Hello,

We make household appliances for one large brand, and our contract with them is reopened every year. They now want a window cleaning robot for people in upper flats who can't reach the outside of their panes. We expect to build 30,000 a year of one unchanged design, so bought-in parts should be catalogue types that a second supplier can match.

One person sets the robot on the glass from inside, through an open casement, whatever the glazing's thickness. It must turn round on a pane 400 mm wide, be no more than 85 mm high without its lead, and weigh at most 2.5 kg with water in it. It carries 110 ml of water and wets the glass ahead of itself in both directions of travel. A square metre may take three minutes. It should wipe to within 5 mm of the frame and leave no more than 35 mm unwiped in a corner. Frames stand at least 10 mm off the glass. Some panes have no frame, and there it must stop at the bare edge.

Power comes from our 24 V, 3.75 A adapter, whose 5.5 x 2.1 mm plug has an M8 x 0.75 screw collar. If the mains fails, the robot must stay on vertical wet glass for 20 minutes and sound an alarm. It also needs a fixing for our safety cord, which is 4 to 5 mm thick and rated at 150 kgf; the fixing must take that load. Spray and damp air must not reach the electrics, and whatever gets dirty in use must come off without tools.

We are plastics moulders. Our toolroom builds tools with side slides, but no collapsing or unscrewing cores, and our line assembles by hand.

Please send us a design that we can tool from.

Regards

**Design reasoning**

**Staying on the glass**

The load that governs is the robot's own weight on wet, vertical glass. At the 2.5 kg limit that is 25 N, and a wiping pad adds perhaps 12 N of drag. I assume a friction of 0.5 for rubber on wet glass, so the driven rubber needs 74 N pressing on it, and about twice that to be safe.

Magnets need a partner on the other side of glazing of any thickness, set by a person who can only reach from inside. That rules them out, so I use suction. Two rotating suction discs would be the simplest machine. Discs that fill a 400 mm turning circle are 200 mm across, though, and touch each frame only 100 mm from the corner. To leave just 35 mm they would have to be 70 mm across, and at 3.8 kPa two of those hold only 29 N.

So I choose a square pad round one large chamber, with separate drives inside it. The seal's foot is 216 mm square and its lip reaches 4.3 mm further, which gives about 0.048 m² to the middle of the lip. At 3800 Pa that is 182 N.

The pad must not take an unknown share of this. I put it on a floating carrier that slides on four shoulder screws, with a spring round each: 4 x 0.87 N/mm x 6.5 mm is 23 N, and the lip seal adds about 2 N. Rollers and corner balls take 11 N, which leaves 146 N for traction. Two driven wheels with castors would put only half of that on driven rubber, and 73 N x 0.5 is 36 N against a need of 37. With two tracks, all of it is driven: 73 N of pull. A difference in their speeds steers. The tracks have no encoders and would drift off course unnoticed, so a gyroscope on the main board corrects them; its pads take an LSM6DSO or a BMI270.

**Moving, and not sliding back**

The tracks lie 163 mm apart. Each has a toothed silicone belt, 17 mm wide, moulded over polyester cords and running on two 22-tooth acetal wheels. Climbing asks 18.5 N of each track at a pitch radius of 17.5 mm, or 0.32 N m plus the belt's losses. An RS-385 motor gives 11 mN m at 6000 rpm; through 152:1 at 42 % that is 0.7 N m at 39.5 rpm. One wheel turn is 110 mm of belt, so the robot travels at 72 mm/s.

A train of spur gears alone would be more efficient, but it could let the robot creep down when the drives lose power. I start with a single-start brass worm on a 32-tooth acetal wheel. Its lead angle of 4.8° locks at a friction above 0.08, and I count on 0.09; creep under the fan's vibration is to be tested. Two spur stages in hardened sintered steel follow, because the torque is high there.

The axles are stainless steel in sintered bushes. At each wheel, 37 N from the glass and 54 N from the belt make 65 N. In climbing, the drive axle's outer bush takes 0.7 of that and 0.3 of its gear's 37 N, about 57 N; over 4 x 6 mm that is 2.4 MPa, where sintered bronze bears some 10 at this speed. A PC-ABS hood closes each track well against the vacuum and carries motor and gears.

The two scrubbing rollers press with about 2 N each. Even at a friction of 1 that is 0.04 N m, against 0.1 N m from a 20 mm gearmotor. In line with its roller, the 51 mm motor would end about 130 mm from the centre, outside the body's half width of 127. It therefore lies beside the roller and drives it through a 2GT belt.

**Air, water and current**

The fan is a 70 mm die-cast impeller on a brushless motor with two ball bearings. It needs 0.019 N m at 25,000 rpm, which is 50 W, and the motor is rated for 60. Blocked, it may reach 32,000 rpm and 9000 Pa. A plain disc then sees 2700 kg/m³ x (117 m/s)² x 0.83, about 31 MPa, at its bore. The press fit comes on top: 0.03 mm on 4 mm strains the bore past the 0.2 % at which A380 yields, so it must be lightened. The deck above the chamber carries 0.126 x 0.208 m² x 9000 Pa, or 236 N, so it is 3 mm thick where the chassis's other walls are 2.

The exhaust is damp. It leaves through its own chimney, sealed to the cover with foam, and passes no board. Air drawn in through the skirt's openings cools the motor.

The tank lies over one roller and the main board over the other. Two small pumps feed three nozzles on each of the leading and trailing faces. The tank can stand 235 mm above the lower nozzles, a head of 0.023 bar, which would siphon through a plain pump. Pumps with sprung outlets would stop that, but have no second source. So the pumps are plain, and behind each lies a catalogue check valve that opens at 0.1 bar. The pumps give 0.6 bar, which leaves the nozzles their 0.5.

Cleaning takes 2.5 A for the fan, 0.6 for the tracks, 0.34 for the rollers and 0.1 for the rest: 3.54 A of the adapter's 3.75. When a track pushes hard, the controller stops rollers and pumps. A 14.8 V, 600 mAh pack holds 8.9 Wh; with the fan held at 17 W it lasts 31 minutes, and only fan and alarm run on it.

Leads plug into the main board, and those that run round the sides pass through slotted combs, clear of the roller belts. Each kind of two-core lead has its own plug series, so that none fits a socket that would harm it. The four-core leads need the same: supply and fan still share a pitch, as do button and service.

**Finding frames and bare edges**

Each corner has a guide wheel round a sprung ball. The wheel sits on an arm along the diagonal, between two microswitches, so it tells which of the two frames it has met. It covers 4.2 to 12.5 mm above the glass.

The ball drops 3 mm when it passes a bare edge, and an optical sensor sees the rod behind it. By then 15 mm of pad still seals on the glass, which at 72 mm/s leaves 0.2 s to stop.

**Making and building it**

At 30,000 a year the housings are injection moulded, mostly with 1° of draft. Chassis and hoods are PC-ABS, the cover ABS. Openings in side walls either shut off on faces leaning 3° or use slides; the chassis needs two. The handle overhangs its finger scoops by almost 7 mm, so it is a separate piece and the cover pulls straight. Except for the carrier's, which go into brass inserts, the screws in plastic form their own threads in plain cored holes, which avoids unscrewing cores. In all, 34 screws are the same 2.9 x 9.5.

Axles, shafts and pins are headed, brackets stamped, foam and fabric die-cut. The cord's anchor is a 3 mm S355 plate with a 9 mm eye, on four ribbed pegs of the chassis.

Assembly runs upward from the chassis: anchor, fan, tracks with their hoods, corners, spray rails, roller drives, pumps with their spray hoses and check valves, tank, suction hoses, battery and board, then the cover with its jack, button and handle. The robot is turned over for the screws of the roller drives, and again for the cover's screws, carrier, rollers and pad. The pad peels off its hook tape, and each roller comes out when a latch is drawn with a fingernail. For repair, the carrier comes off first, since it hides the cover's four screws and those that clamp the roller motors' brackets.

**Against the brief**

Setting from inside, on any thickness: suction needs only one face; handling by one person is to be tested. Turning circle: met, 363 mm over the guide wheels. Height: met, 75 mm from the free balls to the top; the plug stands out further. Mass: met, 2.1 kg dry and 2.2 kg filled. Water: met, 112 ml. A tank roof 0.7 mm lower would take away 47 x 157 x 0.7 mm³, or 5.2 ml, and miss the need by 3 ml. Wetting ahead both ways: provided for, the spray pattern to be tested.

Rate: met by calculation. Lanes overlapped by half are 131 mm wide, so a square metre takes 106 s and leaves 74 s for some seven changes of lane, at about 5.4 s each. Frame: met, at most 1.3 mm from the pad. Corners: met, at most 29 mm along the frame. Frames of 10 mm: met in the direction of travel. At the sides the pad stands 0.75 mm outside the guide wheels and must yield before they feel the frame, which is to be tested. A frame below 4 mm would be missed. Stopping at a bare edge: to be tested.

Adapter and plug: met, with 0.2 A to spare in normal cleaning and none when both tracks push at their current limit. Twenty minutes without mains: the energy is there, but the grip is thin. At 1640 Pa the tracks carry 43 N and hold 21.5 N, about the filled weight; the pad's friction brings it above 30 N. This must be tested on wet glass. Holding twice its weight, 44 N, is missed: the robot needs (44 - 30) / 0.5 / 0.048, or about 580 Pa more; at some 27 W that empties even a new pack in 20 minutes, and an aged one sooner, so before release a larger one must be fitted, and its size, room and lowest voltage worked out. The alarm is provided.

Safety cord: 5 mm passes the 9 mm eye. 1470 N makes about 55 MPa of shear beyond the eye, where S355 bears 200, and 13 MPa in the pegs plus 22 of bending, where PC-ABS yields near 50, if they share evenly. A pull test must show that they do. Sealing against spray and damp: missed. The skirt is open round the guide wheels, where the microswitches behind are unsealed, and the fan motor's cooling air brings damp in to the boards. Sealed switches must replace these, and the boards, drop sensors and fan driver must be coated. The rest is to be tested. Removal of dirty parts without tools: met for pad and rollers, missed for track belts, guide wheels and balls, which can only be wiped in place. The released design must free those by hand too, which takes new axle seats and arms, unless the buyer accepts wiping in writing. Hand assembly: met. Tooling limits: met, provided your toolroom can let the worm wheel's helical cavity turn freely in ejection.

Second sources: met for roller gearmotors, pumps, check valves, bushes, seals and screws; missed for the fan motor's winding and driver and the belts' cord sleeve. For motor, driver and sleeve a second maker has to be qualified before release. Track motors, jack, battery, optical and pressure sensors and the board's other chips still need a second type named. The changes named so far are not yet in the model: it still shows the 600 mAh pack, the unsealed switches, the uncoated electronics, the shared plug pitches, the tight impeller bore, and the axle seats and arms that do not release by hand.

Other weak spots remain. How straight the gyroscope keeps the robot on wet glass is to be tested. The fan's gasket bows the inlet plate, which takes up part of the 0.9 mm under the blades; how much must be worked out before release. The output gear's flanks are the most highly stressed teeth and need a life test.

design.py (build123d, millimetres) builds the pieces and their assembly, and ends with product, the parts list, where each made piece names the folder of its shop programs. Its other words: bodies: what moves as one, the first standing still; joins: how the copies of a body hold; joints: a tree, each at 0 in the pose drawn; stops: copies that meet at the end of a range; couples: gears, screws, belts and cables; followers: pushed along until they touch; springs: their two ends; cables: drawn only; order: each copy with the way it comes from, and how far; show: about six seconds of the product at work; stands: false if it is held, hung or bolted down; mounted: what a wall, door or bench holds; bends: pressed aside as the other moves; yearly: how many are made in a year; spec: the ratings, loads, sizes and flows of such a product; drives: what moves each axis; tools: tool points with their payload. Part 1 of 4:

FILE: design.py
"""Square window-cleaning robot with two tracks and two scrubbing rollers.

Pieces are drawn in the robot's own frame: X is the travel, Y runs across it, Z points away from the glass,
and the tracks touch the glass at Z = 0."""

from functools import cache
from math import acos, atan, copysign, cos, degrees, pi, radians, sin, tan

from build123d import *


WALL, DRAFT, SHUT_OFF = 2, 1, 3  # the halves of a mould meet on faces that lean by SHUT_OFF
INSIDE_R, RIB_R = WALL / 2, 0.6  # inside corners between walls, and at the roots of ribs
OUTSIDE_R = INSIDE_R + WALL
SIDES = (1, -1)
PILOT, CLEAR, BOSS_D = 2.3, 3.3, 6.4  # for 2.9 mm thread-forming screws
SMALL_PILOT, SMALL_CLEAR, SMALL_BOSS_D = 1.75, 2.5, 4.6  # for 2.2 mm thread-forming screws
FLANGED_PILOT = 2.55  # for 3 mm ones with a flange

# Pad and its carrier
PAD_X, PAD_Y, PAD_T, PAD_Z = 263, 262, 4, -1
PAD_NOTCH, PAD_NOTCH_R = 107.7, 19
OPENING_X, OPENING_Y = 202, 151
TRACK_NOTCH_X = 96
TAPE_T = 0.5  # hook tape
CARRIER_X, CARRIER_Y = 259, 258
CARRIER_Z = PAD_Z + PAD_T + TAPE_T
CARRIER_TOP = CARRIER_Z + WALL
FLOAT = 1.3  # the carrier's travel, of which the glass takes 0.5 to 1
FRAME_X = 129
RECESS_X, RECESS_Y, RECESS_R = 86.5, 118, 7
POST_X, POST_Y = 54.5, 56.25
POCKET_D, POCKET_Z, FRAME_BLEND = 10.5, 8.1, 0.6
POCKET_TOP = POCKET_Z + WALL
SHOULDER_D, SHOULDER_L, SPRING_WELL_D = 4, 10, 8.4  # the carrier slides on four shoulder screws
INSERT_Z = POCKET_Z + SHOULDER_L
# On the glass the four springs give 23 N and the lip 2 N. Of the 182 N that 3800 Pa make inside the lip, the plungers and rollers take 11,
# so 146 N are left on the tracks: at a friction of 0.5 they can pull 73 N, against 22 N of weight and 12 N of drag.
CARRIER_SPRING = dict(wire=0.6, outer=7.8, active_coils=3.5, free_length=13.5, fitted_length=INSERT_Z - POCKET_TOP)
SEAL_SIZE, SEAL_R, SEAL_W, SEAL_FOOT = 216, 12, 2.5, 1.2  # the foot of the lip seal
SEAL_LIP_T, SEAL_REACH, SEAL_PRESS, GROOVE = 0.7, 4.3, 0.3, 0.5
GASKET_T, FAN_GASKET_T, FAN_GROOVE = 2, 3, 0.8  # foam, squeezed to 1.3 or 1.4, and to about 2

# Chassis
BODY_X, BODY_Y = 256, 254
FLOOR_Z, DECK_Z, AXIS_Z = 9, 14.6, 19  # heights
DECK_T = 3  # the deck spans the vacuum
FLOOR_TOP, DECK_TOP = FLOOR_Z + WALL, DECK_Z + DECK_T
DECK_X, DECK_Y, DECK_BOSS_Z = 65, 106, 7.3  # the deck's half sizes and the ends of its bosses
INTAKE_D, INTAKE_Z, INTAKE_HOLE, INTAKE_PITCH, INTAKE_RINGS = 57.5, 11, 1.8, 3.1, 8
PORT_X, PORT_Y, PORT_L, PORT_W, PORT_TAB = -23.3, 53.6, 21.5, 7.2, 5.2
LABELS = [(36.8, 7.8, 7.4), (44.1, 3.8, 2.8), (48.1, 3.8, 2.4)]  # y, length, width
TOWERS, TOWER_TOP = [(x, y) for x in (63, -63) for y in (117.5, -117.5)], 44
TAP_AT, TAP_D, TAP_TOP = (56, -45), 3.2, 25  # nipple of the pressure sensor's hose
AIR_BORE, AIR_D, SENSOR_PORT_D, SENSOR_H = 2.5, 4.5, 3, 8.5  # that hose and the sensor's port
COMB_X, COMB_TOP, LOOM_Y, LOOM_Z, HOSE_Y = 69, 57, 105, 44, -96  # combs that hold the leads and the long hose

# Tracks: T5 belt of 45 teeth on wheels of 22
TRACK_Y, WHEEL_X = 81.5, 28.75
BELT_W, BELT_R, BELT_PITCH, BELT_TEETH = 17, 19, 5, 45
CORD_W, CORD_T, BELT_STRETCH = 15, 0.8, 0.25  # its cords, which the axles' centres stretch by 0.2 % to about 27 N a strand
BELT_FREE_X = WHEEL_X - BELT_STRETCH / 2
WHEEL_TEETH, WHEEL_R, WHEEL_HALF, FLANGE_R, FLANGE_T, FLANGE_HUB = 22, 17.1, 10, 18.2, 1.3, 5
WELL_X, WELL_IN, WELL_OUT = 49.5, 71, 92
AXLE_D, AXLE_FLAT, NECK_D, JOURNAL_D = 6, 2.5, 4.7, 3.97
WHEEL_BORE, WHEEL_FLAT = AXLE_D - 0.03, AXLE_FLAT - 0.01  # pressed over a knurl
AXLE_START, AXLE_END, NECK_Y = 48, 97.5, 54
BUSH_BORE, BUSH_D, BUSH_L = 4, 8, 6  # sintered bush 4 x 8 x 6
BUSH_INNER_Y, BUSH_IDLER_Y, BUSH_OUTER_Y = 47.8, 65.3, 91.7
BULGE_R, BULGE_Y = 7.2, 46
SADDLE_HALF, SADDLE_Y = 6.2, 56.7  # the two halves of the inner bush's seat
LIP_D, LIP_W, LIP_Y = 10, 2, 68  # sealing ring G 6 x 10 x 2
INNER_SCREW_Y, CASE_SCREW_X, CASE_LUG = 64.3, -0.6, 3.4  # a screw on each side of the gears holds the housing's inner side down
HOUSING_SCREWS = [(56.5, 86), (-56.5, 86), (0, 99.5), (49.3, 44), (46, INNER_SCREW_Y), (CASE_SCREW_X, INNER_SCREW_Y)]

# Track gearing, 32 x 25/11 x 23/11 = 152 : 1, packed with PTFE grease
MODULE, SHIFT, PINION_TEETH, CLUSTER_TEETH, OUTPUT_TEETH = 0.8, 0.3, 11, 25, 23
WORM_MODULE, WORM_TEETH, WORM_PITCH_D, WORM_L, WORM_BORE = 0.6, 32, 7.2, 12, 2.28
BACKLASH, WORM_BACKLASH, WORM_WHEEL_BACKLASH = 0.1, 0.04, 0.07
WORM_LEAD = pi * WORM_MODULE
WORM_ANGLE = degrees(atan(WORM_MODULE / WORM_PITCH_D))
CLUSTER_ANGLE = 115
CLUSTER_X = WHEEL_X + MODULE * (OUTPUT_TEETH + PINION_TEETH) / 2 * cos(radians(CLUSTER_ANGLE))
GEAR_Z = AXIS_Z + MODULE * (OUTPUT_TEETH + PINION_TEETH) / 2 * sin(radians(CLUSTER_ANGLE))
WORM_WHEEL_X = CLUSTER_X - MODULE * (CLUSTER_TEETH + PINION_TEETH) / 2
MOTOR_FACE, MOTOR_Y, MOTOR_PITCH = -6.4, 54, 16  # RS-385: 2 x M2.5 at 16, pilot 10
MOTOR_Z = GEAR_Z + (WORM_MODULE * WORM_TEETH + WORM_PITCH_D) / 2
GEAR_W, OUTPUT_Y, CLUSTER_Y, CLUSTER_W = 5, 61.5, 57, 4
GEAR_SEAT_D, GEAR_KEY_L = 4.8, 2.5  # the output gear is pressed on a ground seat, up to the shoulder, and keyed on the flat beyond it
OUTPUT_BORE, SHOULDER_Y = GEAR_SEAT_D - 0.03, OUTPUT_Y + GEAR_W - GEAR_KEY_L
CASE_X0, CASE_X1, CASE_STEP, CASE_IN, CASE_OUT = -4, 40.5, 17, 49.3, 68
CASE_LOW, CASE_HIGH = 43.5, 56.5
PIN_D, PIN_L, PIN_Y, PIN_BOSS, PIN_RIB_Y = 3, 24, 46.2, 3.3, 66.9
GEAR_BORE, GEAR_END = PIN_D + 0.1, PIN_RIB_Y - 0.3

# Rollers, given for the right one; the left is the same after half a turn
ROLLER_X, ROLLER_D, BAND_PITCH, BAND_DEPTH, BAND_Y = 83, 40, 16, 2, -3
SLEEVE_Y0, SLEEVE_Y1 = -72, 75.5
CORE_D, CORE_WALL, CAP_T, CAP_GATE_X = 32, 2, 2, 15.2
TUNNEL_X, TUNNEL_Y, TUNNEL_Z, TUNNEL_R = 21.7, 77.2, 40.5, 21  # the room round a roller
HEX_AF, HEX_L, COLLAR_D, COLLAR_T, SHAFT_Y, SHAFT_L, SHAFT_FLAT = 7, 3.9, 9, 1.3, 76.85, 19.6, 1.5
ROLLER_LIP_Y, PULLEY_Y = 78, 86.2
PULLEY_TEETH, PULLEY_D, PULLEY_L, PULLEY_FLANGE = 20, 12.2, 8, 0.9  # 2GT profile
BELT_SPAN, BELT_ANGLE, BELT_ADJUST = 35, 28, 0.7  # the bracket slides this far each way to tension the belt
GEARMOTOR_X, GEARMOTOR_Z = ROLLER_X + BELT_SPAN * cos(radians(BELT_ANGLE)), AXIS_Z + BELT_SPAN * sin(radians(BELT_ANGLE))
GEARMOTOR_FACE, GEARMOTOR_PITCH = 81, 15  # 20 mm gearmotor: 2 x M2.5 at 15, pilot 7
BRACKET_T, BRACKET_X0, BRACKET_X1, BRACKET_FOOT, BRACKET_TOP, BRACKET_R = 1.2, -6.5, 8.5, 24, 11.5, 4
BRACKET_HOLES, BRACKET_SCREW_Z = [(4, -8), (4, -18.5)], 16
BRACKET_MOTOR_HOLES = [(7.1, 0), (2.7, GEARMOTOR_PITCH / 2), (2.7, -GEARMOTOR_PITCH / 2)]  # diameter, height over the shaft
LATCH_Y, LATCH_T, LATCH_R, LATCH_FLAT = -76.5, 3.8, 18.2, 15.6
BARB_X0, BARB_X1, BARB_Z, BARB_H, TAB_ROOT, TAB_T = -10.6, -5.8, 13, 1.75, -9, 1.8  # the latch's sprung tab
KEY_X, KEY_W, KEY_H, KEY_ENDS = 7.5, 2, 3, (-11, 9)  # the rib that guides the latch, and lets it in one way round only
STUB_SEAT, STUB_BUSH_D, STUB_BUSH_L = 7.2, 5, 10  # the stub runs in a flanged bush 3 x 5 x 10

# Fan
IMPELLER_R, BLADES, HUB_Z, DISC_Z, DISC_T, HUB_D, IMPELLER_BORE = 35, 9, 21.5, 27.5, 1.8, 9, 3.97
EYE_D = 30
VOLUTE_TOP, VOLUTE_LEFT, VOLUTE_BOTTOM, VOLUTE_RIGHT = 37, 39.5, 42.5, 51
VOLUTE_Z, VOLUTE_ROOF, FAN_SEAT_Z, FAN_PCD = AXIS_Z + WALL, 30.3, 35, 25
BLADE_GAP = 0.9  # under the blades: the gasket bows the inlet plate into part of it
BLADE_Z = VOLUTE_Z + BLADE_GAP
FAN_VENT_D = 4.5
CHIMNEY, CHIMNEY_TOP, TONGUE_Y = (35, VOLUTE_RIGHT, 10, 29), 40, 17
FAN_SCREWS = [(-49.3, 0), (49.3, 35.3), (49.3, -35.3)]
FAN_PEGS = [(-44, 0), (44.5, -31.9)]

# Corner units: x runs outward along the diagonal from the ball's centre
CORNER_X, CORNER_Y = 122, 119.5
CORNERS = [(CORNER_X, CORNER_Y, 45), (-CORNER_X, CORNER_Y, 135), (-CORNER_X, -CORNER_Y, 225), (CORNER_X, -CORNER_Y, 315)]
CUP_D, CUP_BORE, CUP_Z, CUP_TOP, CUP_RIBS = 21.5, 18.6, 4.2, 12.5, 6
BALL_R, BALL_Z, PLUNGE = 8, 5, 4
GUIDE_Z, BALL_FLOOR = 9.3, -0.5
ROD_D, ROD_L, ROD_HEAD_D, ROD_HEAD_T, ROD_KNURL = 3, 17.5, 4.6, 1.2, 5
ARM_L, ARM_W, ARM_Z, ARM_TOP, SWING = 33, 3.6, 12.8, 17.8, 4.5
ARM_MID = (ARM_Z + ARM_TOP) / 2
SWITCH_U, SWITCH_V, SWITCH_Z, SWITCH_PITCH, BUTTON_V = -22.4, 4.6, 15, 6.5, 3.6  # D2F switch
BUTTON_U = SWITCH_U + 5.2 - SWITCH_PITCH / 2  # its plunger lies between the holes, 5.2 from the far one
SWITCH_TRAVEL = 1.1  # it trips within 0.2 to 0.8; the arm gives it 0.7 when the pad's pile meets the frame, and 1 at its stop
SPRING_U, SPRING_SEAT, STOP_U, STOP_D = -12.5, 11, -10.5, 2.4
CAP_Z, CAP_WALL, TURRET_D, TURRET_TOP = 18.2, 1.5, 17.8, 28
CAP_END = -ARM_L - 2.4
PLUNGER_SPRING = dict(wire=0.45, outer=7.4, active_coils=5, free_length=15, fitted_length=GUIDE_Z - BALL_FLOOR)
ARM_SPRING = dict(wire=0.45, outer=4, active_coils=6, free_length=11.5, fitted_length=SPRING_SEAT - ARM_W / 2)

# Water
TANK, TANK_Z, TANK_TOP, TANK_WALL = (-109, -58.5, -80, 80), 44.5, 63.2, 1.6
TANK_SCREWS = [(-67, 85), (-67, -85)]
FILLER, FILLER_BORE, FILLER_TOP = (-83, -58), 9.6, 66.5
FILLER_NECK, FILLER_WELL, FINGER_L, TANK_VENT = FILLER_BORE + 3.4, 20, 32, (-83, 0)
WELD_W, WELD_H = 0.6, 0.3  # the energy directors of the ultrasonic welds
TEE_FACE, TEE_X, TEE_Z, HOSE_Z = -108.9, -113.4, 55, 53
HOSE_BORE, HOSE_D, BARB_D, BARB_L, BARB_BORE = 2, 4, 2.4, 6, 1.3
PICKUP_D, PICKUP_X, PICKUP_Y = 3, -84, 73
WEIGHT_D, WEIGHT_L, WEIGHT_BORE, WEIGHT_EDGE = 11, 14, PICKUP_D - 0.2, 0.5
PUMP_X, PUMP_Z, PUMP_D, PUMP_Y0, PUMP_Y1, PUMP_PORT = 114.8, 39, 14, -14, 20, 3.3
VALVE_X, VALVE_Y, VALVE_D, VALVE_L, VALVE_LOOP = 107.5, -61, 9, 13, -80.5  # check valve, and where the hose behind it turns back
CRADLE_Y, CRADLE_Z, CRADLE_SCREW_X = 3, 26, 112.8
RAIL, RAIL_TOP, RAIL_LID_T, RAIL_EAR = (117, 124.5, -44, 44), 21, 1.6, 49
RAIL_X, RAIL_BARB_Y = 120.3, -39
NOZZLES, NOZZLE_Z, NOZZLE_D, NOZZLE_L, NOZZLE_STUB, NOZZLE_FLAT = (-38, 0, 38), 16.5, 6, 5.7, 4.6, 1.95
# 90 ml/min through three orifices is 7 m/s at 0.5 bar. Each jet strikes a deflector and leaves as a flat fan of about 100 degrees,
# which lands 11 ahead of the pad; the outer nozzles are turned outward, so that the three fans span about 220.
ORIFICE, ORIFICE_X, ORIFICE_L, DEFLECTION, SPLAY = 0.3, 3.6, 0.8, 50, (-20, 0, 20)

# Cover
COVER_WALL, COVER_R, COVER_DRAFT, COVER_BLEND, CROWN_Z, TOP_Z = 3, 24, 1.5, 21, 68.5, 72
GRIP_X, GRIP_Y = 22.5, 103
SCOOP_X, SCOOP_Y, SCOOP_Z = 55, 36, 45
SPEAKER_AT, SPEAKER_D = (-38.7, 0), 23
BUTTON_Y, BUTTON_D, BUTTON_PCB_Z, BUTTON_SCREW = -84, 12, 59, 11
BUTTON_PLAY, TACT_TRAVEL = 0.3, 0.3
BUTTON_PCB, BUTTON_LEAD_X = (24, 29), 9
JACK_Y, JACK_Z, JACK_NOSE, JACK_THREAD, JACK_BACK, JACK_WASHER_T = 84, 65, 6.5, 9, 13, 1.6
HANDLE_X, HANDLE_Y, HANDLE_T, HANDLE_BOSS_Z = 29, 45.6, 3, 61.5
HANDLE_GAP = 0.7  # at each end of the handle: room for its gate's stub
HANDLE_Z, HANDLE_SCREWS = TOP_Z - HANDLE_T, [(0, s * 32) for s in SIDES]
NICHE_X, NICHE_Y = 13, 110.2  # leaves the anchor's eye open to the fingers

# Battery, anchor and main board
BATTERY, BATTERY_Y = (102, 14.5, 29), -114.7
EYE_Y, EYE_BORE, EYE_EDGE = 117.3, 9, 0.8
ANCHOR_T, ANCHOR_R, ANCHOR_NOSE, ANCHOR_RIB_T, ANCHOR_RIBS = 3, 2, 15.3, 3, (14, 21, 28, 35, 42)
ANCHOR_TOP, ANCHOR_PEG_Y, ANCHOR_HOLE = DECK_TOP + ANCHOR_T, 112.2, BOSS_D + 0.2
ANCHOR_PEGS = [(s * x, ANCHOR_PEG_Y) for s in SIDES for x in ANCHOR_RIBS[1::2]]
ANCHOR_HALF = [(43, 104.2), (43, 120.2), (ANCHOR_NOSE, 120.2), (ANCHOR_NOSE, 126.5)]
ANCHOR_OUTLINE = ANCHOR_HALF + [(-x, y) for x, y in ANCHOR_HALF[::-1]]
PCB_T, PCB_R, PCB_X, PCB_Z, PCB_SIZE = 1.6, 2, 84.5, 46, (51, 146)
PCB_SCREWS = [(x, y) for x in (66, 100) for y in (-50, 0, 50)]
SOCKETS = {  # where each lead plugs into the main board
    "supply": (68, 68), "corner 2": (84, 68), "corner 1": (100, 68), "service": (98, 59.5), "lower track": (64, 39), "right roller": (104, 39), "right pump": (104, 22),
    "battery": (67, -68), "corner 3": (84, -68), "corner 4": (100, -68), "left roller": (90, -59.5), "button": (101, -59.5),
    "upper track": (64, -41), "left pump": (92, -41), "speaker": (104, -42), "fan": (68, -32.5),
}
# Each kind of two-core lead has a plug series of its own, so that none fits a socket that would harm it; the pitch of each socket that isn't a JST PH
PLUG_PITCH = {"supply": 2.5, "battery": 2.5, "fan": 2.5, "right pump": 1.5, "left pump": 1.5, "speaker": 1.25}
BAROMETER_AT = (66, -22)
GYROSCOPE_AT = (84, 0)

UPRIGHT = Pos(0, 0, PAD_Y / 2) * Rot(-90, 0, 0)
HALF_TURNS = [Rot(0, 0, 0), Rot(0, 0, 180)]
CORNER_PLACES = [Pos(x, y) * Rot(0, 0, turn) for x, y, turn in CORNERS]
POSTS = [(a * POST_X, b * POST_Y) for a in SIDES for b in SIDES]


# ---------------------------------------------------------------- features that many pieces use


def outline(x0, x1, y0, y1, r=0):
    with BuildSketch() as s:
        with Locations(((x0 + x1) / 2, (y0 + y1) / 2)):
            RectangleRounded(x1 - x0, y1 - y0, r) if r else Rectangle(x1 - x0, y1 - y0)
    return s.sketch


def drawn(sketch, z0, z1, draft=DRAFT):
    """The sketch at z0, extruded to z1 and narrowing on the way by the draft."""
    face = sketch.face().moved(Pos(0, 0, z0))
    with BuildPart() as p:
        extrude(face if face.normal_at().Z * (z1 - z0) > 0 else -face, abs(z1 - z0), taper=draft)
    return p.part


def block(x0, x1, y0, y1, z0, z1, r=0, draft=DRAFT, blend=0):
    """A drafted block from z0 to z1, with corner radius r and its far edges blended."""
    with BuildPart() as p:
        add(drawn(outline(min(x0, x1), max(x0, x1), min(y0, y1), max(y0, y1), r), z0, z1, draft))
        if blend:
            fillet(p.edges().group_by(Axis.Z)[-1 if z1 > z0 else 0], blend)
    return p.part


def vault(x, half, y0, y1, z0, z1, r, draft=DRAFT, blend=0):
    """A drafted block whose top is rounded about Y, and blended into its two ends."""
    with BuildPart() as p:
        add(block(x - half, x + half, y0, y1, z0, z1, draft=draft))
        fillet(p.edges().group_by(Axis.Z)[-1].filter_by(Axis.Y), r)
        if blend:
            first, *_, last = p.faces().sort_by(Axis.Y)
            fillet([e for end in (first, last) for e in end.edges().sort_by(Axis.Z)[1:]], blend)
    return p.part


def level(part, z):
    """The edges of a part that lie flat at height z."""
    return part.edges().filter_by(lambda e: all(abs((e @ t).Z - z) < 0.001 for t in (0, 0.5, 1)))


def roots(part, z):
    """Where walls rise from a plate whose face lies at height z: all edges there but the plate's rim."""
    plate = max(part.faces().filter_by(Plane.XY).filter_by_position(Axis.Z, z - 0.001, z + 0.001), key=lambda f: f.bounding_box().diagonal)
    return level(part, z) - plate.outer_wire().edges()


def keel(x, r, y0, y1, top=DECK_TOP - 0.5):
    """What a cylinder along Y at axle height has below top, with drafted ends."""
    with BuildPart() as p:
        add(rod(2 * r, (x, min(y0, y1) - 1, AXIS_Z), (x, max(y0, y1) + 1, AXIS_Z)))
        add(block(x - r - 1, x + r + 1, y0, y1, top, AXIS_Z - r - 1, draft=1.5), mode=Mode.INTERSECT)
    return p.part


def post(x, y, d, z0, z1, draft=DRAFT):
    """A round post or core pin, d across at z0 and narrowing toward z1."""
    plane, high = Plane((x, y, z0), x_dir=(1, 0, 0), z_dir=(0, 0, z1 - z0)), abs(z1 - z0)
    return Solid.make_cone(d / 2, d / 2 - high * tan(radians(draft)), high, plane) if draft else Solid.make_cylinder(d / 2, high, plane)


def rod(d, a, b):
    way = Vector(b) - Vector(a)
    return Solid.make_cylinder(d / 2, way.length, Plane(a, z_dir=way))


def turned(*profile):
    """The profile (radius, height) revolved about Z."""
    with BuildPart() as p:
        with BuildSketch(Plane.XZ):
            Polygon(*profile, align=None)
        revolve(axis=Axis.Z)
    return p.part


def tube(bore, d, z0, z1):
    return turned((bore / 2, z0), (d / 2, z0), (d / 2, z1), (bore / 2, z1))


def coil(sizes):
    with BuildPart() as p:
        add(tube(sizes["outer"] - 2 * sizes["wire"], sizes["outer"], 0, sizes["fitted_length"]))
    return p.part


def pilot(x, y, z, depth, d=PILOT, way=-1):
    """A cored hole for a thread-forming screw, with its lead-in; it goes from z along way."""
    return turned((0, z), (d / 2 + 0.35, z), (d / 2, z + way * 0.5), (d / 2 - 0.01 * depth, z + way * depth), (0, z + way * depth)).moved(Pos(x, y))


def keyed(d, flat, z0, z1):
    """A round bar with a flat toward +X."""
    with BuildPart() as p:
        with BuildSketch(Plane.XY.offset(z0)):
            Circle(d / 2)
            with Locations((flat + d / 2, 0)):
                Rectangle(d, d, mode=Mode.SUBTRACT)
        extrude(amount=z1 - z0)
    return p.part


def lead_in(d, z, way, size=0.4):
    """The chamfer at the mouth of a bore that goes from z along way."""
    return turned((0, z), (d / 2 + size, z), (d / 2 - 0.1, z + way * (size + 0.1)), (0, z + way * (size + 0.1)))


def tab(a, b, w, z0, z1):
    """A flat lug with round ends from a to b."""
    with BuildPart() as p:
        with BuildSketch(Plane.XY.offset(z0)):
            SlotCenterPoint(((a[0] + b[0]) / 2, (a[1] + b[1]) / 2), b, w)
        extrude(amount=z1 - z0)
    return p.part


def prism(plane, half, *corners):
    """The polygon, extruded by half to both sides of its plane."""
    with BuildPart() as p:
        with BuildSketch(plane):
            Polygon(*corners, align=None)
        extrude(amount=half, both=True)
    return p.part


def swept(path, *profile):
    """The profile (outward, height) swept round a closed outline that is symmetric about its middle."""
    box = path.bounding_box()
    with BuildPart() as p:
        with BuildSketch(Plane.XZ.offset(-box.center().Y)):
            Polygon(*[(box.max.X + out, z) for out, z in profile], align=None)
        sweep(path=path.wire(), transition=Transition.ROUND)
    return p.part


def director(path, z, way):
    """The ridge that the ultrasonic weld melts, drawn as moulded."""
    return swept(path, (-WELD_W / 2, z), (WELD_W / 2, z), (0.05, z + way * WELD_H), (-0.05, z + way * WELD_H))


def along_x(x, y, z):
    """Z of the piece points to +X, and its X to the glass."""
    return Plane((x, y, z), x_dir=(0, 0, -1), z_dir=(1, 0, 0)).location


def along_y(x, y, z, s=1, turn=0):
    """Z of the piece points to s * Y, on side s; turn is counted from +X toward +Z."""
    return Plane((x, s * y, z), x_dir=(1, 0, 0), z_dir=(0, s, 0)).location * Rot(0, 0, -s * turn)


def polar(r, angle):
    return r * cos(radians(angle)), r * sin(radians(angle))


def gear(module, teeth, shift, backlash=BACKLASH):
    """Involute teeth, 20 degrees, with one tooth on +X."""
    pitch = module * teeth / 2
    base, root, tip = pitch * cos(radians(20)), pitch + module * (shift - 1.25), pitch + module * (shift + 1)
    involute = lambda r: degrees(tan(acos(min(base / r, 1))) - acos(min(base / r, 1)))
    half = lambda r: degrees((module * (pi / 2 + 2 * shift * tan(radians(20))) - backlash) / 2 / pitch) + involute(pitch) - involute(r)
    start = max(base, root + 0.15 * module)
    radii = [start, (start + tip) / 2 - 0.1 * module, tip]
    edges = []
    for k in range(teeth):
        mid, after = 360 * k / teeth, 360 * (k + 1) / teeth
        rise, fall = ([polar(r, mid + side * half(r)) for r in radii] for side in (-1, 1))
        foot = half(start) + degrees(0.1 * module / root)
        edges += [Edge.make_line(polar(root, mid - foot), rise[0]), Edge.make_three_point_arc(*rise), Edge.make_line(rise[2], fall[2]),
                  Edge.make_three_point_arc(*fall[::-1]), Edge.make_line(fall[0], polar(root, mid + foot)), Edge.make_line(polar(root, mid + foot), polar(root, after - foot))]
    return Face(Wire(edges))


def cup_sweep(z0, z1, room=1.5, short=0):
    """The room in which a corner cup swings."""
    reach = ARM_L * sin(radians(SWING)) - short
    return tab((0, -reach), (0, reach), CUP_D + room, z0, z1)


def notched(x, y, notch, r, corner):
    """A square with a round notch for each corner unit."""
    with BuildSketch() as s:
        Rectangle(x, y)
        with GridLocations(2 * notch + 60, 2 * notch + 60, 2, 2):
            RectangleRounded(60, 60, r, mode=Mode.SUBTRACT)
        fillet([v for v in s.vertices() if abs(v.X) > x / 2 - 0.01 or abs(v.Y) > y / 2 - 0.01], corner)
    return s.sketch


# ---------------------------------------------------------------- pad and carrier


def pad_shape():
    with BuildSketch() as s:
        add(notched(PAD_X, PAD_Y, PAD_NOTCH, PAD_NOTCH_R, 4))
        RectangleRounded(OPENING_X, OPENING_Y, 2, mode=Mode.SUBTRACT)
        RectangleRounded(TRACK_NOTCH_X, 2 * WELL_OUT, 2.5, mode=Mode.SUBTRACT)
    return s.sketch


def tape_shape():
    with BuildSketch() as s:
        add(notched(CARRIER_X - 2, CARRIER_Y - 2, PAD_NOTCH - 2, 8, 3))
        RectangleRounded(OPENING_X + 8, OPENING_Y + 7, 2, mode=Mode.SUBTRACT)
        RectangleRounded(2 * WELL_X + 2, 2 * WELL_OUT + 2, 2, mode=Mode.SUBTRACT)
        add([turn * outline(ROLLER_X - 13, ROLLER_X + 11, -TUNNEL_Y - 12, -TUNNEL_Y + 5, 2) for turn in HALF_TURNS], mode=Mode.SUBTRACT)
    return s.sketch


def ring_shape(size, r, width):
    with BuildSketch() as s:
        RectangleRounded(size, size, r)
        RectangleRounded(size - 2 * width, size - 2 * width, r - width, mode=Mode.SUBTRACT)
    return s.sketch


@cache
def make_pad():
    with BuildPart() as p:
        extrude(pad_shape(), PAD_T)
    return p.part


@cache
def make_hook_tape():
    with BuildPart() as p:
        extrude(tape_shape(), TAPE_T)
    return p.part


SEAL_TIP_Z = FLOOR_Z + SEAL_PRESS - CARRIER_TOP + GROOVE


@cache
def make_carrier_seal():
    """Seals the floating carrier to the chassis. The soft lip points outward, so that the air presses it on; Z = 0 is the groove's floor."""
    tip = SEAL_TIP_Z
    with BuildPart() as p:
        add(swept(outline(-SEAL_SIZE / 2, SEAL_SIZE / 2, -SEAL_SIZE / 2, SEAL_SIZE / 2, SEAL_R),
                  (-SEAL_W, 0), (0, 0), (0, SEAL_FOOT - 0.3), (SEAL_REACH, tip - SEAL_LIP_T), (SEAL_REACH, tip), (SEAL_REACH - 0.3, tip), (-1, SEAL_FOOT), (-SEAL_W, SEAL_FOOT)))
    return p.part


@cache
def make_carrier_spring():
    return coil(CARRIER_SPRING)


@cache
def make_carrier():
    x, y = RECESS_X / 2, RECESS_Y / 2
    with BuildPart() as p:
        with BuildSketch(Plane.XY.offset(CARRIER_Z)):
            Rectangle(CARRIER_X + 2 * WALL, CARRIER_Y + 2 * WALL)
        extrude(amount=WALL)
        # the ring rib round the seal, which is also the carrier's stop, and edge ribs
        extrude(ring_shape(SEAL_SIZE + 14, SEAL_R + 7, 1.4).moved(Pos(0, 0, CARRIER_TOP)), FLOOR_Z - FLOAT - CARRIER_TOP)
        with Locations(*HALF_TURNS):
            add([block(CARRIER_X / 2 - 1.5, CARRIER_X / 2, -102, 102, CARRIER_TOP, FLOOR_Z - 2, draft=0),
                 block(-102, 102, CARRIER_Y / 2 - 1.5, CARRIER_Y / 2, CARRIER_TOP, FLOOR_Z - 2, draft=0)])
        # ribs beside the track windows, which tie the rim to the screw pockets
        add([block(a * u, a * (u + 1.5), b * (POST_Y + 4), b * (DECK_Y - 4), CARRIER_TOP, POCKET_TOP - 0.5) for a in SIDES for b in SIDES for u in (WELL_X + 1, DECK_X - 4.7)]
            + [block(-WELL_X - 2, WELL_X + 2, b * (WELL_OUT + 1.5), b * (WELL_OUT + 3), CARRIER_TOP, POCKET_TOP - 0.5) for b in SIDES])
        # the wall round the recess and the screw pockets; all roots are rounded, then the plate is trimmed and grooved for the seal
        add([block(-x - 1.7, x + 1.7, -y - 1.7, y + 1.7, CARRIER_TOP, 11, RECESS_R + 1.7), *[post(*at, POCKET_D + 4, CARRIER_TOP, POCKET_TOP) for at in POSTS]])
        fillet(roots(p.part, CARRIER_TOP), RIB_R)
        extrude(notched(CARRIER_X, CARRIER_Y, PAD_NOTCH - 1.5, 12, 3), 12, mode=Mode.INTERSECT)
        extrude(ring_shape(SEAL_SIZE + 0.4, SEAL_R + 0.2, SEAL_W + 0.4).moved(Pos(0, 0, CARRIER_TOP - GROOVE)), GROOVE, mode=Mode.SUBTRACT)
        # the recess, whose wall is open where the gear sumps come down
        add([block(WHEEL_X - 12, WHEEL_X + 12, s * (y - 3), s * (y + 4), 12, CARRIER_TOP, draft=3) for s in SIDES], mode=Mode.SUBTRACT)
        add(block(-x, x, -y, y, CARRIER_Z, 12, RECESS_R), mode=Mode.SUBTRACT)
        fillet(p.faces().sort_by(Axis.Z)[0].inner_wires()[0].edges(), FRAME_BLEND)
        with Locations(*POSTS):
            add([post(0, 0, POCKET_D, CARRIER_Z, POCKET_Z), lead_in(POCKET_D, CARRIER_Z, 1, 0.6), post(0, 0, SHOULDER_D + 0.6, POCKET_Z, POCKET_TOP, 0)], mode=Mode.SUBTRACT)
        # windows for the tracks and rollers, with ways for the stub, the latch and a fingernail
        with Locations(*HALF_TURNS):
            add([block(-WELL_X, WELL_X, WELL_IN, WELL_OUT, CARRIER_Z, CARRIER_TOP, 2, 0),
                 block(FRAME_X / 2, ROLLER_X + TUNNEL_X - 0.2, -TUNNEL_Y - 1, TUNNEL_Y + 1, CARRIER_Z, CARRIER_TOP, 1, 0),
                 block(ROLLER_X - 4.5, ROLLER_X + 4.5, -TUNNEL_Y - 11, -TUNNEL_Y + 5, CARRIER_Z, CARRIER_TOP, 2, 0),
                 block(ROLLER_X - 12, ROLLER_X + 10, -TUNNEL_Y - 6, -TUNNEL_Y + 5, CARRIER_Z, CARRIER_TOP, 2, 0)], mode=Mode.SUBTRACT)
        fillet([e for w in p.faces().sort_by(Axis.Z)[0].inner_wires() if abs(w.bounding_box().size.X - 2 * WELL_X) < 0.1 for e in w.edges()], FRAME_BLEND)
    return p.part


# ---------------------------------------------------------------- chassis


def corner_seats():
    """Pivot, switch pegs and spring seats of one corner unit."""
    with BuildPart() as p:
        add([post(-ARM_L, 0, 7, FLOOR_TOP, ARM_Z - 0.1), post(-ARM_L, 0, SMALL_BOSS_D + 0.1, FLOOR_TOP, CAP_Z, 0.5)])
        for s in SIDES:
            add(block(SWITCH_U - 5.5, SWITCH_U + 5.5, s * (SWITCH_V + 2.8), s * (SWITCH_V + 6.5), FLOOR_TOP, SWITCH_Z - 2.9, draft=0))
            add([post(SWITCH_U + k * SWITCH_PITCH / 2, s * (SWITCH_V + 5), 2, FLOOR_TOP, CAP_Z + 1.3, 0.5) for k in SIDES])
            add(block(SPRING_U - 3.3, SPRING_U + 3.3, s * (SPRING_SEAT - 1.4), s * (SPRING_SEAT + 1.5), FLOOR_TOP, CAP_Z, 0.5, 0.5))
            add(block(SPRING_U - 2.2, SPRING_U + 2.2, s * (SPRING_SEAT - 3), s * (SPRING_SEAT + 0.03), CAP_Z, ARM_MID - 2.1, draft=0.5), mode=Mode.SUBTRACT)
    return p.part


def track_troughs(s, more=0):
    """Seats of the bushes and the lip seal, and room for the drive axle, beside one track well; more widens them into their walls."""
    trough = lambda x, d, y0, y1: rod(d + 2 * more, (x, s * (y0 - more), AXIS_Z), (x, s * min(y1 + more, WELL_IN + 0.3), AXIS_Z))
    outer = lambda x: rod(BUSH_D + 2 * more, (x, s * (WELL_OUT - 0.3), AXIS_Z), (x, s * (BUSH_OUTER_Y + BUSH_L + 0.1 + more), AXIS_Z))
    return [trough(WHEEL_X, BUSH_D, BUSH_INNER_Y - 0.1, BUSH_INNER_Y + BUSH_L + 0.1), trough(WHEEL_X, AXLE_D + 1, BUSH_INNER_Y + 1, TRACK_Y),
            trough(WHEEL_X, LIP_D, LIP_Y, LIP_Y + LIP_W), trough(-WHEEL_X, BUSH_D, BUSH_IDLER_Y - 0.1, TRACK_Y), outer(WHEEL_X), outer(-WHEEL_X)]


def gear_sump(s, more=0):
    return keel(WHEEL_X, 10.1 + more, s * (OUTPUT_Y - 0.5 - more), s * (OUTPUT_Y + GEAR_W + 0.5 + more), DECK_TOP)


def track_well(s, z0):
    return block(-WELL_X, WELL_X, s * WELL_IN, s * WELL_OUT, z0, AXIS_Z + 5, 1, 0)


def roller_bores(out=0):
    """The stepped bore at a roller's drive end, and the window that its latch snaps into; out lengthens them outward."""
    along = lambda d, y0, y1: rod(d, (ROLLER_X, y0, AXIS_Z), (ROLLER_X, y1, AXIS_Z))
    return [along(BUSH_BORE + 1, TUNNEL_Y - 1, ROLLER_LIP_Y + 1), along(BUSH_D - 0.08, ROLLER_LIP_Y, PULLEY_Y + out),
            block(ROLLER_X + BARB_X0 - 0.3, ROLLER_X + BARB_X1 + 0.3, 1 - TUNNEL_Y, -TUNNEL_Y - 3 - out, BARB_Z - 0.1, BARB_Z + 3, draft=0)]


def footed(*ribs):
    """Ribs, pads and posts that stand on the chassis's floor, blended into it at their roots."""
    with BuildPart() as p:
        add([block(-BODY_X / 2, BODY_X / 2, -BODY_Y / 2, BODY_Y / 2, FLOOR_Z, FLOOR_TOP, draft=0), *ribs])
        fillet(roots(p.part, FLOOR_TOP), RIB_R)
        split(bisect_by=Plane.XY.offset(FLOOR_TOP))
    return p.part


def comb(x, s):
    """A slotted rib that keeps the leads, and on one side the long hose, away from the roller belts."""
    y, slots = s * LOOM_Y, [(s * LOOM_Y, 3.2, LOOM_Z)] + [(HOSE_Y, HOSE_D / 2 + 0.2, HOSE_Z - HOSE_D / 2)] * (s < 0)
    with BuildPart() as p:
        add([block(x - 1.2, x + 1.2, min(v - half for v, half, _ in slots) - 2.6, max(v + half for v, half, _ in slots) + 2.6, FLOOR_TOP, COMB_TOP, draft=0.5),
             block(x - copysign(4, x), x, y - 1, y + 1, FLOOR_TOP, LOOM_Z - 2, draft=0.5)])
        add([block(x - 3, x + 3, v - half, v + half, COMB_TOP, z, draft=3) for v, half, z in slots], mode=Mode.SUBTRACT)
    return p.part


BRACKET_SCREWS = [(GEARMOTOR_X + u, GEARMOTOR_FACE + v) for u, v in BRACKET_HOLES]


def bracket_pockets(more=0):
    """The screws of a motor bracket are driven from below, through slots, once the belt is taut."""
    return [post(*at, BOSS_D + 2 * (BELT_ADJUST + more) - 0.4, FLOOR_Z, BRACKET_SCREW_Z + more) for at in BRACKET_SCREWS]


def anchor_seat(draft=0.7):
    """Ribs that tie the anchor's pegs to the deck; the innermost two close the niche from the inside."""
    half, front, nose = ANCHOR_RIB_T / 2, ANCHOR_HALF[1][1], BODY_Y / 2 - INSIDE_R
    with BuildPart() as p:
        for s in SIDES:
            add([block(s * (x - half), s * (x + half), DECK_Y - WALL - 0.5, front if k else nose, FLOOR_TOP, DECK_TOP, draft=draft) for k, x in enumerate(ANCHOR_RIBS)])
            add(block(s * ANCHOR_RIBS[0], s * ANCHOR_RIBS[-1], ANCHOR_PEG_Y - half, ANCHOR_PEG_Y + half, FLOOR_TOP, DECK_TOP, draft=draft))
        add([post(*at, BOSS_D + 0.2, FLOOR_TOP, ANCHOR_TOP - 0.1, draft) for at in ANCHOR_PEGS])
        chamfer(p.edges().group_by(Axis.Z)[-1], 0.3)
        add([pilot(*at, ANCHOR_TOP - 0.1, 9, FLANGED_PILOT) for at in ANCHOR_PEGS], mode=Mode.SUBTRACT)
    return p.part

@cache
def make_chassis():
    x, y = BODY_X / 2, BODY_Y / 2
    deck_screws = [(u, s * v) for u, v in HOUSING_SCREWS for s in SIDES] + FAN_SCREWS
    half = lambda points: [(s * u, s * v) for u, v in points for s in SIDES]
    rail_screws = half([(RAIL_X, RAIL_EAR), (RAIL_X, -RAIL_EAR)])
    cradle_screws = half([(CRADLE_SCREW_X, CRADLE_Y)])
    with BuildPart() as p:
        # floor, raised deck and the two roller tunnels
        with BuildSketch(Plane.XY.offset(FLOOR_Z)):
            RectangleRounded(BODY_X, BODY_Y, 6)
        extrude(amount=WALL)
        add(block(-DECK_X, DECK_X, -DECK_Y, DECK_Y, FLOOR_TOP, DECK_TOP, 4, blend=WALL))
        add([vault(s * ROLLER_X, TUNNEL_X + WALL, -TUNNEL_Y - WALL, TUNNEL_Y + WALL, FLOOR_TOP, TUNNEL_Z + WALL, TUNNEL_R + WALL, blend=OUTSIDE_R) for s in SIDES])
        fillet(p.edges(Select.NEW) + roots(p.part, FLOOR_TOP), INSIDE_R)
        # a cup that is knocked 0.3 past its stop lands on the floor's edge, which spares the arm
        with Locations(*CORNER_PLACES):
            add(cup_sweep(FLOOR_Z, FLOOR_TOP, 0.9, 0.2), mode=Mode.SUBTRACT)
        with Locations(*HALF_TURNS):
            (u, near), (_, far) = BRACKET_SCREWS
            add(footed(vault(ROLLER_X, BUSH_D / 2 + 2.3, TUNNEL_Y, PULLEY_Y - 0.15, FLOOR_TOP, AXIS_Z + BUSH_D / 2 + 2.2, 5.9),
                       vault(ROLLER_X, STUB_BUSH_D / 2 + 2.1, -TUNNEL_Y, -TUNNEL_Y - 12.5, FLOOR_TOP, AXIS_Z + STUB_BUSH_D / 2 + WALL, 4.3),
                       block(ROLLER_X + KEY_X - 3.5, ROLLER_X + KEY_X + 3.5, -TUNNEL_Y, LATCH_Y - KEY_H - 2.6, FLOOR_TOP, AXIS_Z - KEY_ENDS[0] + 2.6),
                       block(u - 5.6, u + 5.6, far - 5.6, near + 5.6, FLOOR_TOP, AXIS_Z, 4.5)))
            add([*bracket_pockets(), *[tab((u - BELT_ADJUST, v), (u + BELT_ADJUST, v), CLEAR, BRACKET_SCREW_Z, AXIS_Z) for v in (near, far)]], mode=Mode.SUBTRACT)
        # towers for the cover and the tank, posts for the board, ribs under the tank, blind posts for the carrier's springs and screws, combs and the anchor's seat
        add(footed(*[post(*at, 11.4, FLOOR_TOP, TOWER_TOP) for at in TOWERS], *[post(*at, 7.6, FLOOR_TOP, TANK_Z) for at in TANK_SCREWS],
                   *[comb(a * COMB_X, b) for a in SIDES for b in SIDES], anchor_seat()))
        add([post(*at, BOSS_D + 0.5, 28, PCB_Z) for at in PCB_SCREWS] + [post(*at, d, DECK_TOP, INSERT_Z + high) for at in POSTS for d, high in ((SPRING_WELL_D + 3.6, WALL), (8.1, 7.5))]
            + [block(-ROLLER_X - 14, -ROLLER_X + 14, v - 0.8, v + 0.8, 36, TANK_Z, draft=0.5) for v in (-50, 0, 50)])
        # the vacuum space
        add(block(WALL - DECK_X, DECK_X - WALL, WALL - DECK_Y, DECK_Y - WALL, FLOOR_Z, DECK_Z, 2, blend=INSIDE_R), mode=Mode.SUBTRACT)
        with Locations(*HALF_TURNS):
            add([vault(ROLLER_X, TUNNEL_X, -TUNNEL_Y, TUNNEL_Y, FLOOR_Z, TUNNEL_Z, TUNNEL_R, blend=INSIDE_R),
                 vault(ROLLER_X, STUB_BUSH_D / 2 + 0.2, 3 - TUNNEL_Y, -TUNNEL_Y - 10.6, FLOOR_Z, AXIS_Z + STUB_BUSH_D / 2, 2.45, 0.7),
                 block(ROLLER_X + KEY_X - KEY_W / 2 - 0.4, ROLLER_X + KEY_X + KEY_W / 2 + 0.4, 3 - TUNNEL_Y, LATCH_Y - KEY_H - 0.6, FLOOR_Z, AXIS_Z - KEY_ENDS[0] + 0.6, draft=0.6),
                 block(ROLLER_X - 4, ROLLER_X + 4, TUNNEL_Y + WALL, PULLEY_Y - 2.2, FLOOR_Z, 13, 1), *roller_bores()], mode=Mode.SUBTRACT)
        add([c for at in TOWERS for c in (post(*at, 7.6, FLOOR_Z, TOWER_TOP - WALL), post(*at, CLEAR, TOWER_TOP - WALL, TOWER_TOP, 0))]
            + [post(*at, 4, FLOOR_Z, TANK_Z - 11) for at in TANK_SCREWS] + [c for at in POSTS for c in (post(*at, SPRING_WELL_D, DECK_Z, INSERT_Z), post(*at, 4, INSERT_Z, INSERT_Z + 5.5, 0))], mode=Mode.SUBTRACT)
        # under the deck: the intake, the bulges of the bush seats, the gear sumps and blind screw bosses
        add(post(0, 0, INTAKE_D + 0.2, DECK_Z, INTAKE_Z))
        fillet(p.edges().filter_by(GeomType.CIRCLE).filter_by(lambda e: abs(e.radius - INTAKE_D / 2) < 0.2 and abs(e.arc_center.Z - INTAKE_Z) < 0.01), 1.8)
        add([post(*at, BOSS_D, DECK_Z, DECK_BOSS_Z) for at in deck_screws] + [post(*at, BOSS_D - 0.4, DECK_TOP, AXIS_Z) for at in deck_screws])
        for s in SIDES:
            add([keel(WHEEL_X, BULGE_R, s * BULGE_Y, s * (WELL_IN + 1)), keel(WHEEL_X, 11.7, s * (OUTPUT_Y - 2), s * (OUTPUT_Y + GEAR_W + 2)),
                 keel(-WHEEL_X, 6, s * (BUSH_IDLER_Y - 2), s * (WELL_IN + 1)), *[keel(k * WHEEL_X, 6, s * (WELL_OUT - 1), s * (AXLE_END + 2.2)) for k in SIDES],
                 block(WHEEL_X - SADDLE_HALF, WHEEL_X + SADDLE_HALF, s * BULGE_Y, s * SADDLE_Y, DECK_TOP, AXIS_Z)])
            add([track_well(s, FLOOR_TOP), gear_sump(s), *track_troughs(s)], mode=Mode.SUBTRACT)
        add([post(0, 0, INTAKE_D - 2 * WALL, DECK_TOP, INTAKE_Z + WALL), post(0, 0, INTAKE_D + 8.6, DECK_TOP, DECK_TOP - FAN_GROOVE, 0)], mode=Mode.SUBTRACT)
        fillet(level(p.part, INTAKE_Z + WALL).filter_by(lambda e: abs(Vector(e.center().X, e.center().Y).length - INTAKE_D / 2) < 2 * WALL), 0.8)
        # service port with its finger groove, label fields, and the pressure tap
        with Locations((PORT_X, PORT_Y)):
            add(block(-6.3, 6.3, -3.5, 3.5, DECK_TOP, DECK_Z + 6.5, 2))
            add([block(-PORT_L / 2, PORT_L / 2, -PORT_W / 2, PORT_W / 2, DECK_Z, DECK_Z + 1, 0.5, 0), block(-4.5, 4.5, -1.7, 1.7, DECK_Z, DECK_Z + 6.5, 1.2, 0),
                 tab((-PORT_L / 2 - PORT_TAB + 1.9, 0), (0, 0), 4.2, DECK_Z, DECK_Z + 1)], mode=Mode.SUBTRACT)
        add([block(PORT_X - 0.5 - l / 2, PORT_X - 0.5 + l / 2, v - w / 2, v + w / 2, DECK_Z, DECK_Z + 0.3, draft=0) for v, l, w in LABELS], mode=Mode.SUBTRACT)
        add(post(*TAP_AT, TAP_D, DECK_TOP, TAP_TOP))
        add(post(*TAP_AT, 1.3, DECK_Z, TAP_TOP, 0.5), mode=Mode.SUBTRACT)
        # on the floor: corner seats, the lip that locates the cover, battery pocket and screw bosses
        with Locations(*CORNER_PLACES):
            add(corner_seats())
        lip = lambda x0, x1, y0, y1: block(x0, x1, y0, y1, FLOOR_TOP, FLOOR_TOP + 2, draft=3)
        u, v = x - COVER_WALL - 0.2, y - COVER_WALL - 0.2
        add([lip(a * (u - 1.4), a * u, b * 56, b * 92) for a in SIDES for b in SIDES] + [lip(a * 25, a * 56, b * (v - 1.4), b * v) for a in SIDES for b in SIDES])
        bosses = [(at, RAIL_TOP) for at in rail_screws] + [(at, CRADLE_Z) for at in cradle_screws]
        add(footed(*[block(s * (BATTERY[0] / 2 + 0.4), s * (BATTERY[0] / 2 + 2.2), -DECK_Y + 1, BATTERY_Y - 5, FLOOR_TOP, 30, draft=0.5) for s in SIDES],
                   *[post(*at, BOSS_D + 0.2, FLOOR_TOP, top) for at, top in bosses]))
        add([block(k - 0.9, k + 0.9, -DECK_Y + 1, BATTERY_Y + BATTERY[1] / 2 + 0.2, FLOOR_TOP, 24, draft=0.5) for k in (-35, 35)])
        add([pilot(*at, top, max(top - FLOOR_TOP, 9)) if top < CRADLE_Z else pilot(*at, top, 13) for at, top in bosses]
            + [pilot(*at, AXIS_Z, 10) for at in deck_screws] + [pilot(*at, PCB_Z, 9) for at in PCB_SCREWS] + [pilot(*at, TANK_Z, 9) for at in TANK_SCREWS], mode=Mode.SUBTRACT)
        with Locations(*CORNER_PLACES):
            add(pilot(-ARM_L, 0, CAP_Z, 6.5, SMALL_PILOT), mode=Mode.SUBTRACT)
        # the intake's holes: five more in each ring
        holes = [(0, 0)] + [polar(ring * INTAKE_PITCH, 72 * k / ring - 90) for ring in range(1, INTAKE_RINGS + 1) for k in range(5 * ring)]
        add([post(*at, INTAKE_HOLE, INTAKE_Z, INTAKE_Z + WALL, 0) for at in holes], mode=Mode.SUBTRACT)
    return p.part


@cache
def make_port_cover():
    with BuildPart() as p:
        add([block(0.25 - PORT_L / 2, PORT_L / 2 - 0.25, 0.25 - PORT_W / 2, PORT_W / 2 - 0.25, 0, 1, 0.3, 0), block(-4.3, 4.3, -1.5, 1.5, 1, 3.5, 1.1, 0)])
        add(tab((-PORT_L / 2 - PORT_TAB + 2, 0), (-PORT_L / 2 + 1, 0), 3.6, -0.6, 0.5))
    return p.part


@cache
def make_window_patch():
    """Closes the latch's window against the vacuum."""
    with BuildPart() as p:
        with BuildSketch():
            RectangleRounded(6.4, 5, 1)
        extrude(amount=1)
    return p.part


@cache
def make_anchor_plate():
    """The safety line, an accessory of 4 to 5 mm, is tied or hooked through its eye; four pegs take the pull in shear."""
    with BuildPart() as p:
        with BuildSketch() as s:
            Polygon(*ANCHOR_OUTLINE, align=None)
            fillet(s.vertices(), ANCHOR_R)
            with Locations(*ANCHOR_PEGS):
                Circle(ANCHOR_HOLE / 2, mode=Mode.SUBTRACT)
            with Locations((0, EYE_Y)):
                Circle(EYE_BORE / 2, mode=Mode.SUBTRACT)
        extrude(amount=ANCHOR_T)
        chamfer(p.edges().filter_by(GeomType.CIRCLE).filter_by(lambda e: abs(e.radius - EYE_BORE / 2) < 0.01), EYE_EDGE)
    return p.part


@cache
def make_battery_pad():
    with BuildPart() as p:
        with BuildSketch():
            RectangleRounded(BATTERY[0] - 10, BATTERY[1] - 2.5, 2)
        extrude(amount=1)
    return p.part


# ---------------------------------------------------------------- tracks


def motor_holes(out=0):
    return [rod(d, (CASE_X0 + 1, MOTOR_Y, MOTOR_Z + dz), (MOTOR_FACE - out, MOTOR_Y, MOTOR_Z + dz)) for d, dz in ((10.1, 0), (2.8, MOTOR_PITCH / 2), (2.8, -MOTOR_PITCH / 2))]


def driver_holes(out=0):
    """Ways for the screwdriver, which end in flat seats for the motor's screws."""
    return [rod(5.6, (CASE_X0, MOTOR_Y, z), (x + 3 + out, MOTOR_Y, z)) for x, z in ((CASE_STEP, MOTOR_Z + MOTOR_PITCH / 2), (CASE_X1, MOTOR_Z - MOTOR_PITCH / 2))]


def pin_holes(out=0):
    """The pins are pressed into both walls, knurl last, so that it bites in the near one; they end blind short of the vacuum."""
    bore = lambda d, x, y0, y1: rod(d, (x, y0, GEAR_Z), (x, y1, GEAR_Z))
    mouth = lambda x: along_y(x, PIN_Y, GEAR_Z) * lead_in(PIN_D - 0.1, 0, 1, 0.35)
    return [c for x in (CLUSTER_X, WORM_WHEEL_X) for c in (bore(PIN_D - 0.03, x, PIN_Y - 0.5, PIN_Y + PIN_L + 0.1), mouth(x), bore(PIN_D + 0.6, x, PIN_Y - 0.5 - out, PIN_Y))]


def grease_window():
    """The gears are greased through it, and the mould reaches down it to the cap of the inner bush; one side is the case's wall, the others shut off."""
    with BuildPart() as p:
        add(block(CLUSTER_X - PIN_BOSS - 0.4, WHEEL_X + SADDLE_HALF + 2, CASE_IN - WALL, SADDLE_Y + 2.6, CASE_LOW + WALL, AXIS_Z, draft=SHUT_OFF))
        add(block(CASE_X0, CASE_X1, CASE_IN - 0.3, CASE_OUT, CASE_LOW + WALL, AXIS_Z, draft=0.5), mode=Mode.INTERSECT)
    return p.part


def screw_window():
    """The screw in the case's corner is driven down it, and the mould reaches down it to that screw's lug; two sides are the case's walls, the others shut off."""
    roof, top, reach = CASE_HIGH + WALL, AXIS_Z + WALL, CASE_LUG + 2.1
    with BuildPart() as p:
        add(block(CASE_X0 - 6, CASE_SCREW_X + reach, INNER_SCREW_Y - reach, CASE_OUT + 6, roof, top, OUTSIDE_R, SHUT_OFF))
        add(block(CASE_X0 - 0.35, CASE_STEP, CASE_IN, CASE_OUT + 0.35, roof, top, INSIDE_R + 0.5, 0.5), mode=Mode.INTERSECT)
    return p.part


@cache
def make_lower_housing():
    """Hood over one track, with the case for its gears."""
    top = AXIS_Z + WALL
    with BuildPart() as p:
        add(block(-WELL_X - 4, WELL_X + 4, 62, 101, AXIS_Z, top, 5, 0))
        add(vault(0, WELL_X + WALL, WELL_IN - WALL, WELL_OUT + WALL, AXIS_Z, 41.7, 21.5, blend=OUTSIDE_R))
        fillet(roots(p.part, top), INSIDE_R)
        add([tab(at, (0.88 * at[0], 0.92 * at[1] if not at[0] else at[1]), 7.6, AXIS_Z, top) for at in HOUSING_SCREWS[:3]]
            + [tab(at, (CASE_X1, y), 7.6, AXIS_Z, top) for at, y in zip(HOUSING_SCREWS[3:5], (CASE_IN + 1, INNER_SCREW_Y))])
        caps = [(-WHEEL_X, BUSH_IDLER_Y - 2, WELL_IN - 1), *[(k * WHEEL_X, WELL_OUT + 1, AXLE_END + 2.3) for k in SIDES]]
        add([vault(x, 6.2, y0, y1, AXIS_Z, AXIS_Z + 6, 5.5, 2) for x, y0, y1 in caps])
        add([block(CASE_X0 - WALL, x + WALL, CASE_IN - WALL, CASE_OUT + WALL, AXIS_Z, z + WALL, 2.5, 0.5) for x, z in ((CASE_X1, CASE_LOW), (CASE_STEP, CASE_HIGH))])
        add(block(MOTOR_FACE, CASE_X0 - 1, MOTOR_Y - 4, MOTOR_Y + 8, AXIS_Z, MOTOR_Z + 11.5, draft=0))
        add([vault(0, WELL_X, WELL_IN, WELL_OUT, AXIS_Z, 39.7, 19.8, 0.5, INSIDE_R),
             *[block(CASE_X0, x, CASE_IN, CASE_OUT, AXIS_Z, z, INSIDE_R + 0.5, 0.5, INSIDE_R) for x, z in ((CASE_X1, CASE_LOW), (CASE_STEP, CASE_HIGH))]], mode=Mode.SUBTRACT)
        # the lug in the case's corner, under its window
        add(block(CASE_X0 - 1.5, CASE_SCREW_X + CASE_LUG, INNER_SCREW_Y - CASE_LUG, CASE_OUT + 1.5, top, AXIS_Z, INSIDE_R))
        add(screw_window(), mode=Mode.SUBTRACT)
        # the cap over the whole of the inner bush, bosses and ribs for both ends of the pins, and a cheek beside the cluster gear
        add(grease_window(), mode=Mode.SUBTRACT)
        add([vault(WHEEL_X, SADDLE_HALF, BULGE_Y, SADDLE_Y, AXIS_Z, AXIS_Z + 6, 5.5, 0.5), block(CASE_STEP, CLUSTER_X + PIN_D, SADDLE_Y - WALL, SADDLE_Y, AXIS_Z, GEAR_Z + PIN_D, draft=0.5) & grease_window()])
        for x, roof in ((CLUSTER_X, CASE_LOW), (WORM_WHEEL_X, CASE_HIGH)):
            add([vault(x, PIN_BOSS, PIN_Y - 0.1, CASE_IN - 1, AXIS_Z, GEAR_Z + PIN_BOSS, 3, 0.5), block(x - PIN_BOSS, x + PIN_BOSS, PIN_RIB_Y - 0.1, CASE_OUT + 1, roof + 1, GEAR_Z - PIN_BOSS, draft=0.5)])
        add([*track_troughs(1), rod(LIP_D, (WHEEL_X, CASE_OUT - 1, AXIS_Z), (WHEEL_X, LIP_Y + 1, AXIS_Z))], mode=Mode.SUBTRACT)
        add([*motor_holes(), *driver_holes(), *pin_holes(), *[post(*at, CLEAR, AXIS_Z, top, 0) for at in HOUSING_SCREWS]], mode=Mode.SUBTRACT)
    return p.part


@cache
def make_upper_housing():
    with BuildPart() as p:
        add(make_lower_housing())
        mirror(about=Plane.XZ, mode=Mode.REPLACE)
    return p.part


def track_gasket_shape():
    """Runs round the well and the blind bush seats, and ends on both sides of the lip seal."""
    with BuildSketch() as s:
        add(outline(-WELL_X - 3.7, WELL_X + 3.7, 62, 101, 5))
        add([outline(-WELL_X, WELL_X, WELL_IN, WELL_OUT, 1), outline(CASE_X0, DECK_X, 58, LIP_Y - 0.6, 1), outline(WHEEL_X - LIP_D / 2 + 0.2, WHEEL_X + LIP_D / 2 - 0.2, 60, WELL_IN + 2),
             outline(-WHEEL_X - 4.1, -WHEEL_X + 4.1, BUSH_IDLER_Y - 0.1, WELL_IN + 2), outline(-3.6, 3.6, 96, 104, 2),
             *[outline(k * WHEEL_X - 4.1, k * WHEEL_X + 4.1, WELL_OUT - 2, BUSH_OUTER_Y + BUSH_L + 0.1) for k in SIDES]], mode=Mode.SUBTRACT)
    return s.sketch


@cache
def make_track_gasket():
    with BuildPart() as p:
        extrude(track_gasket_shape(), GASKET_T)
    return p.part
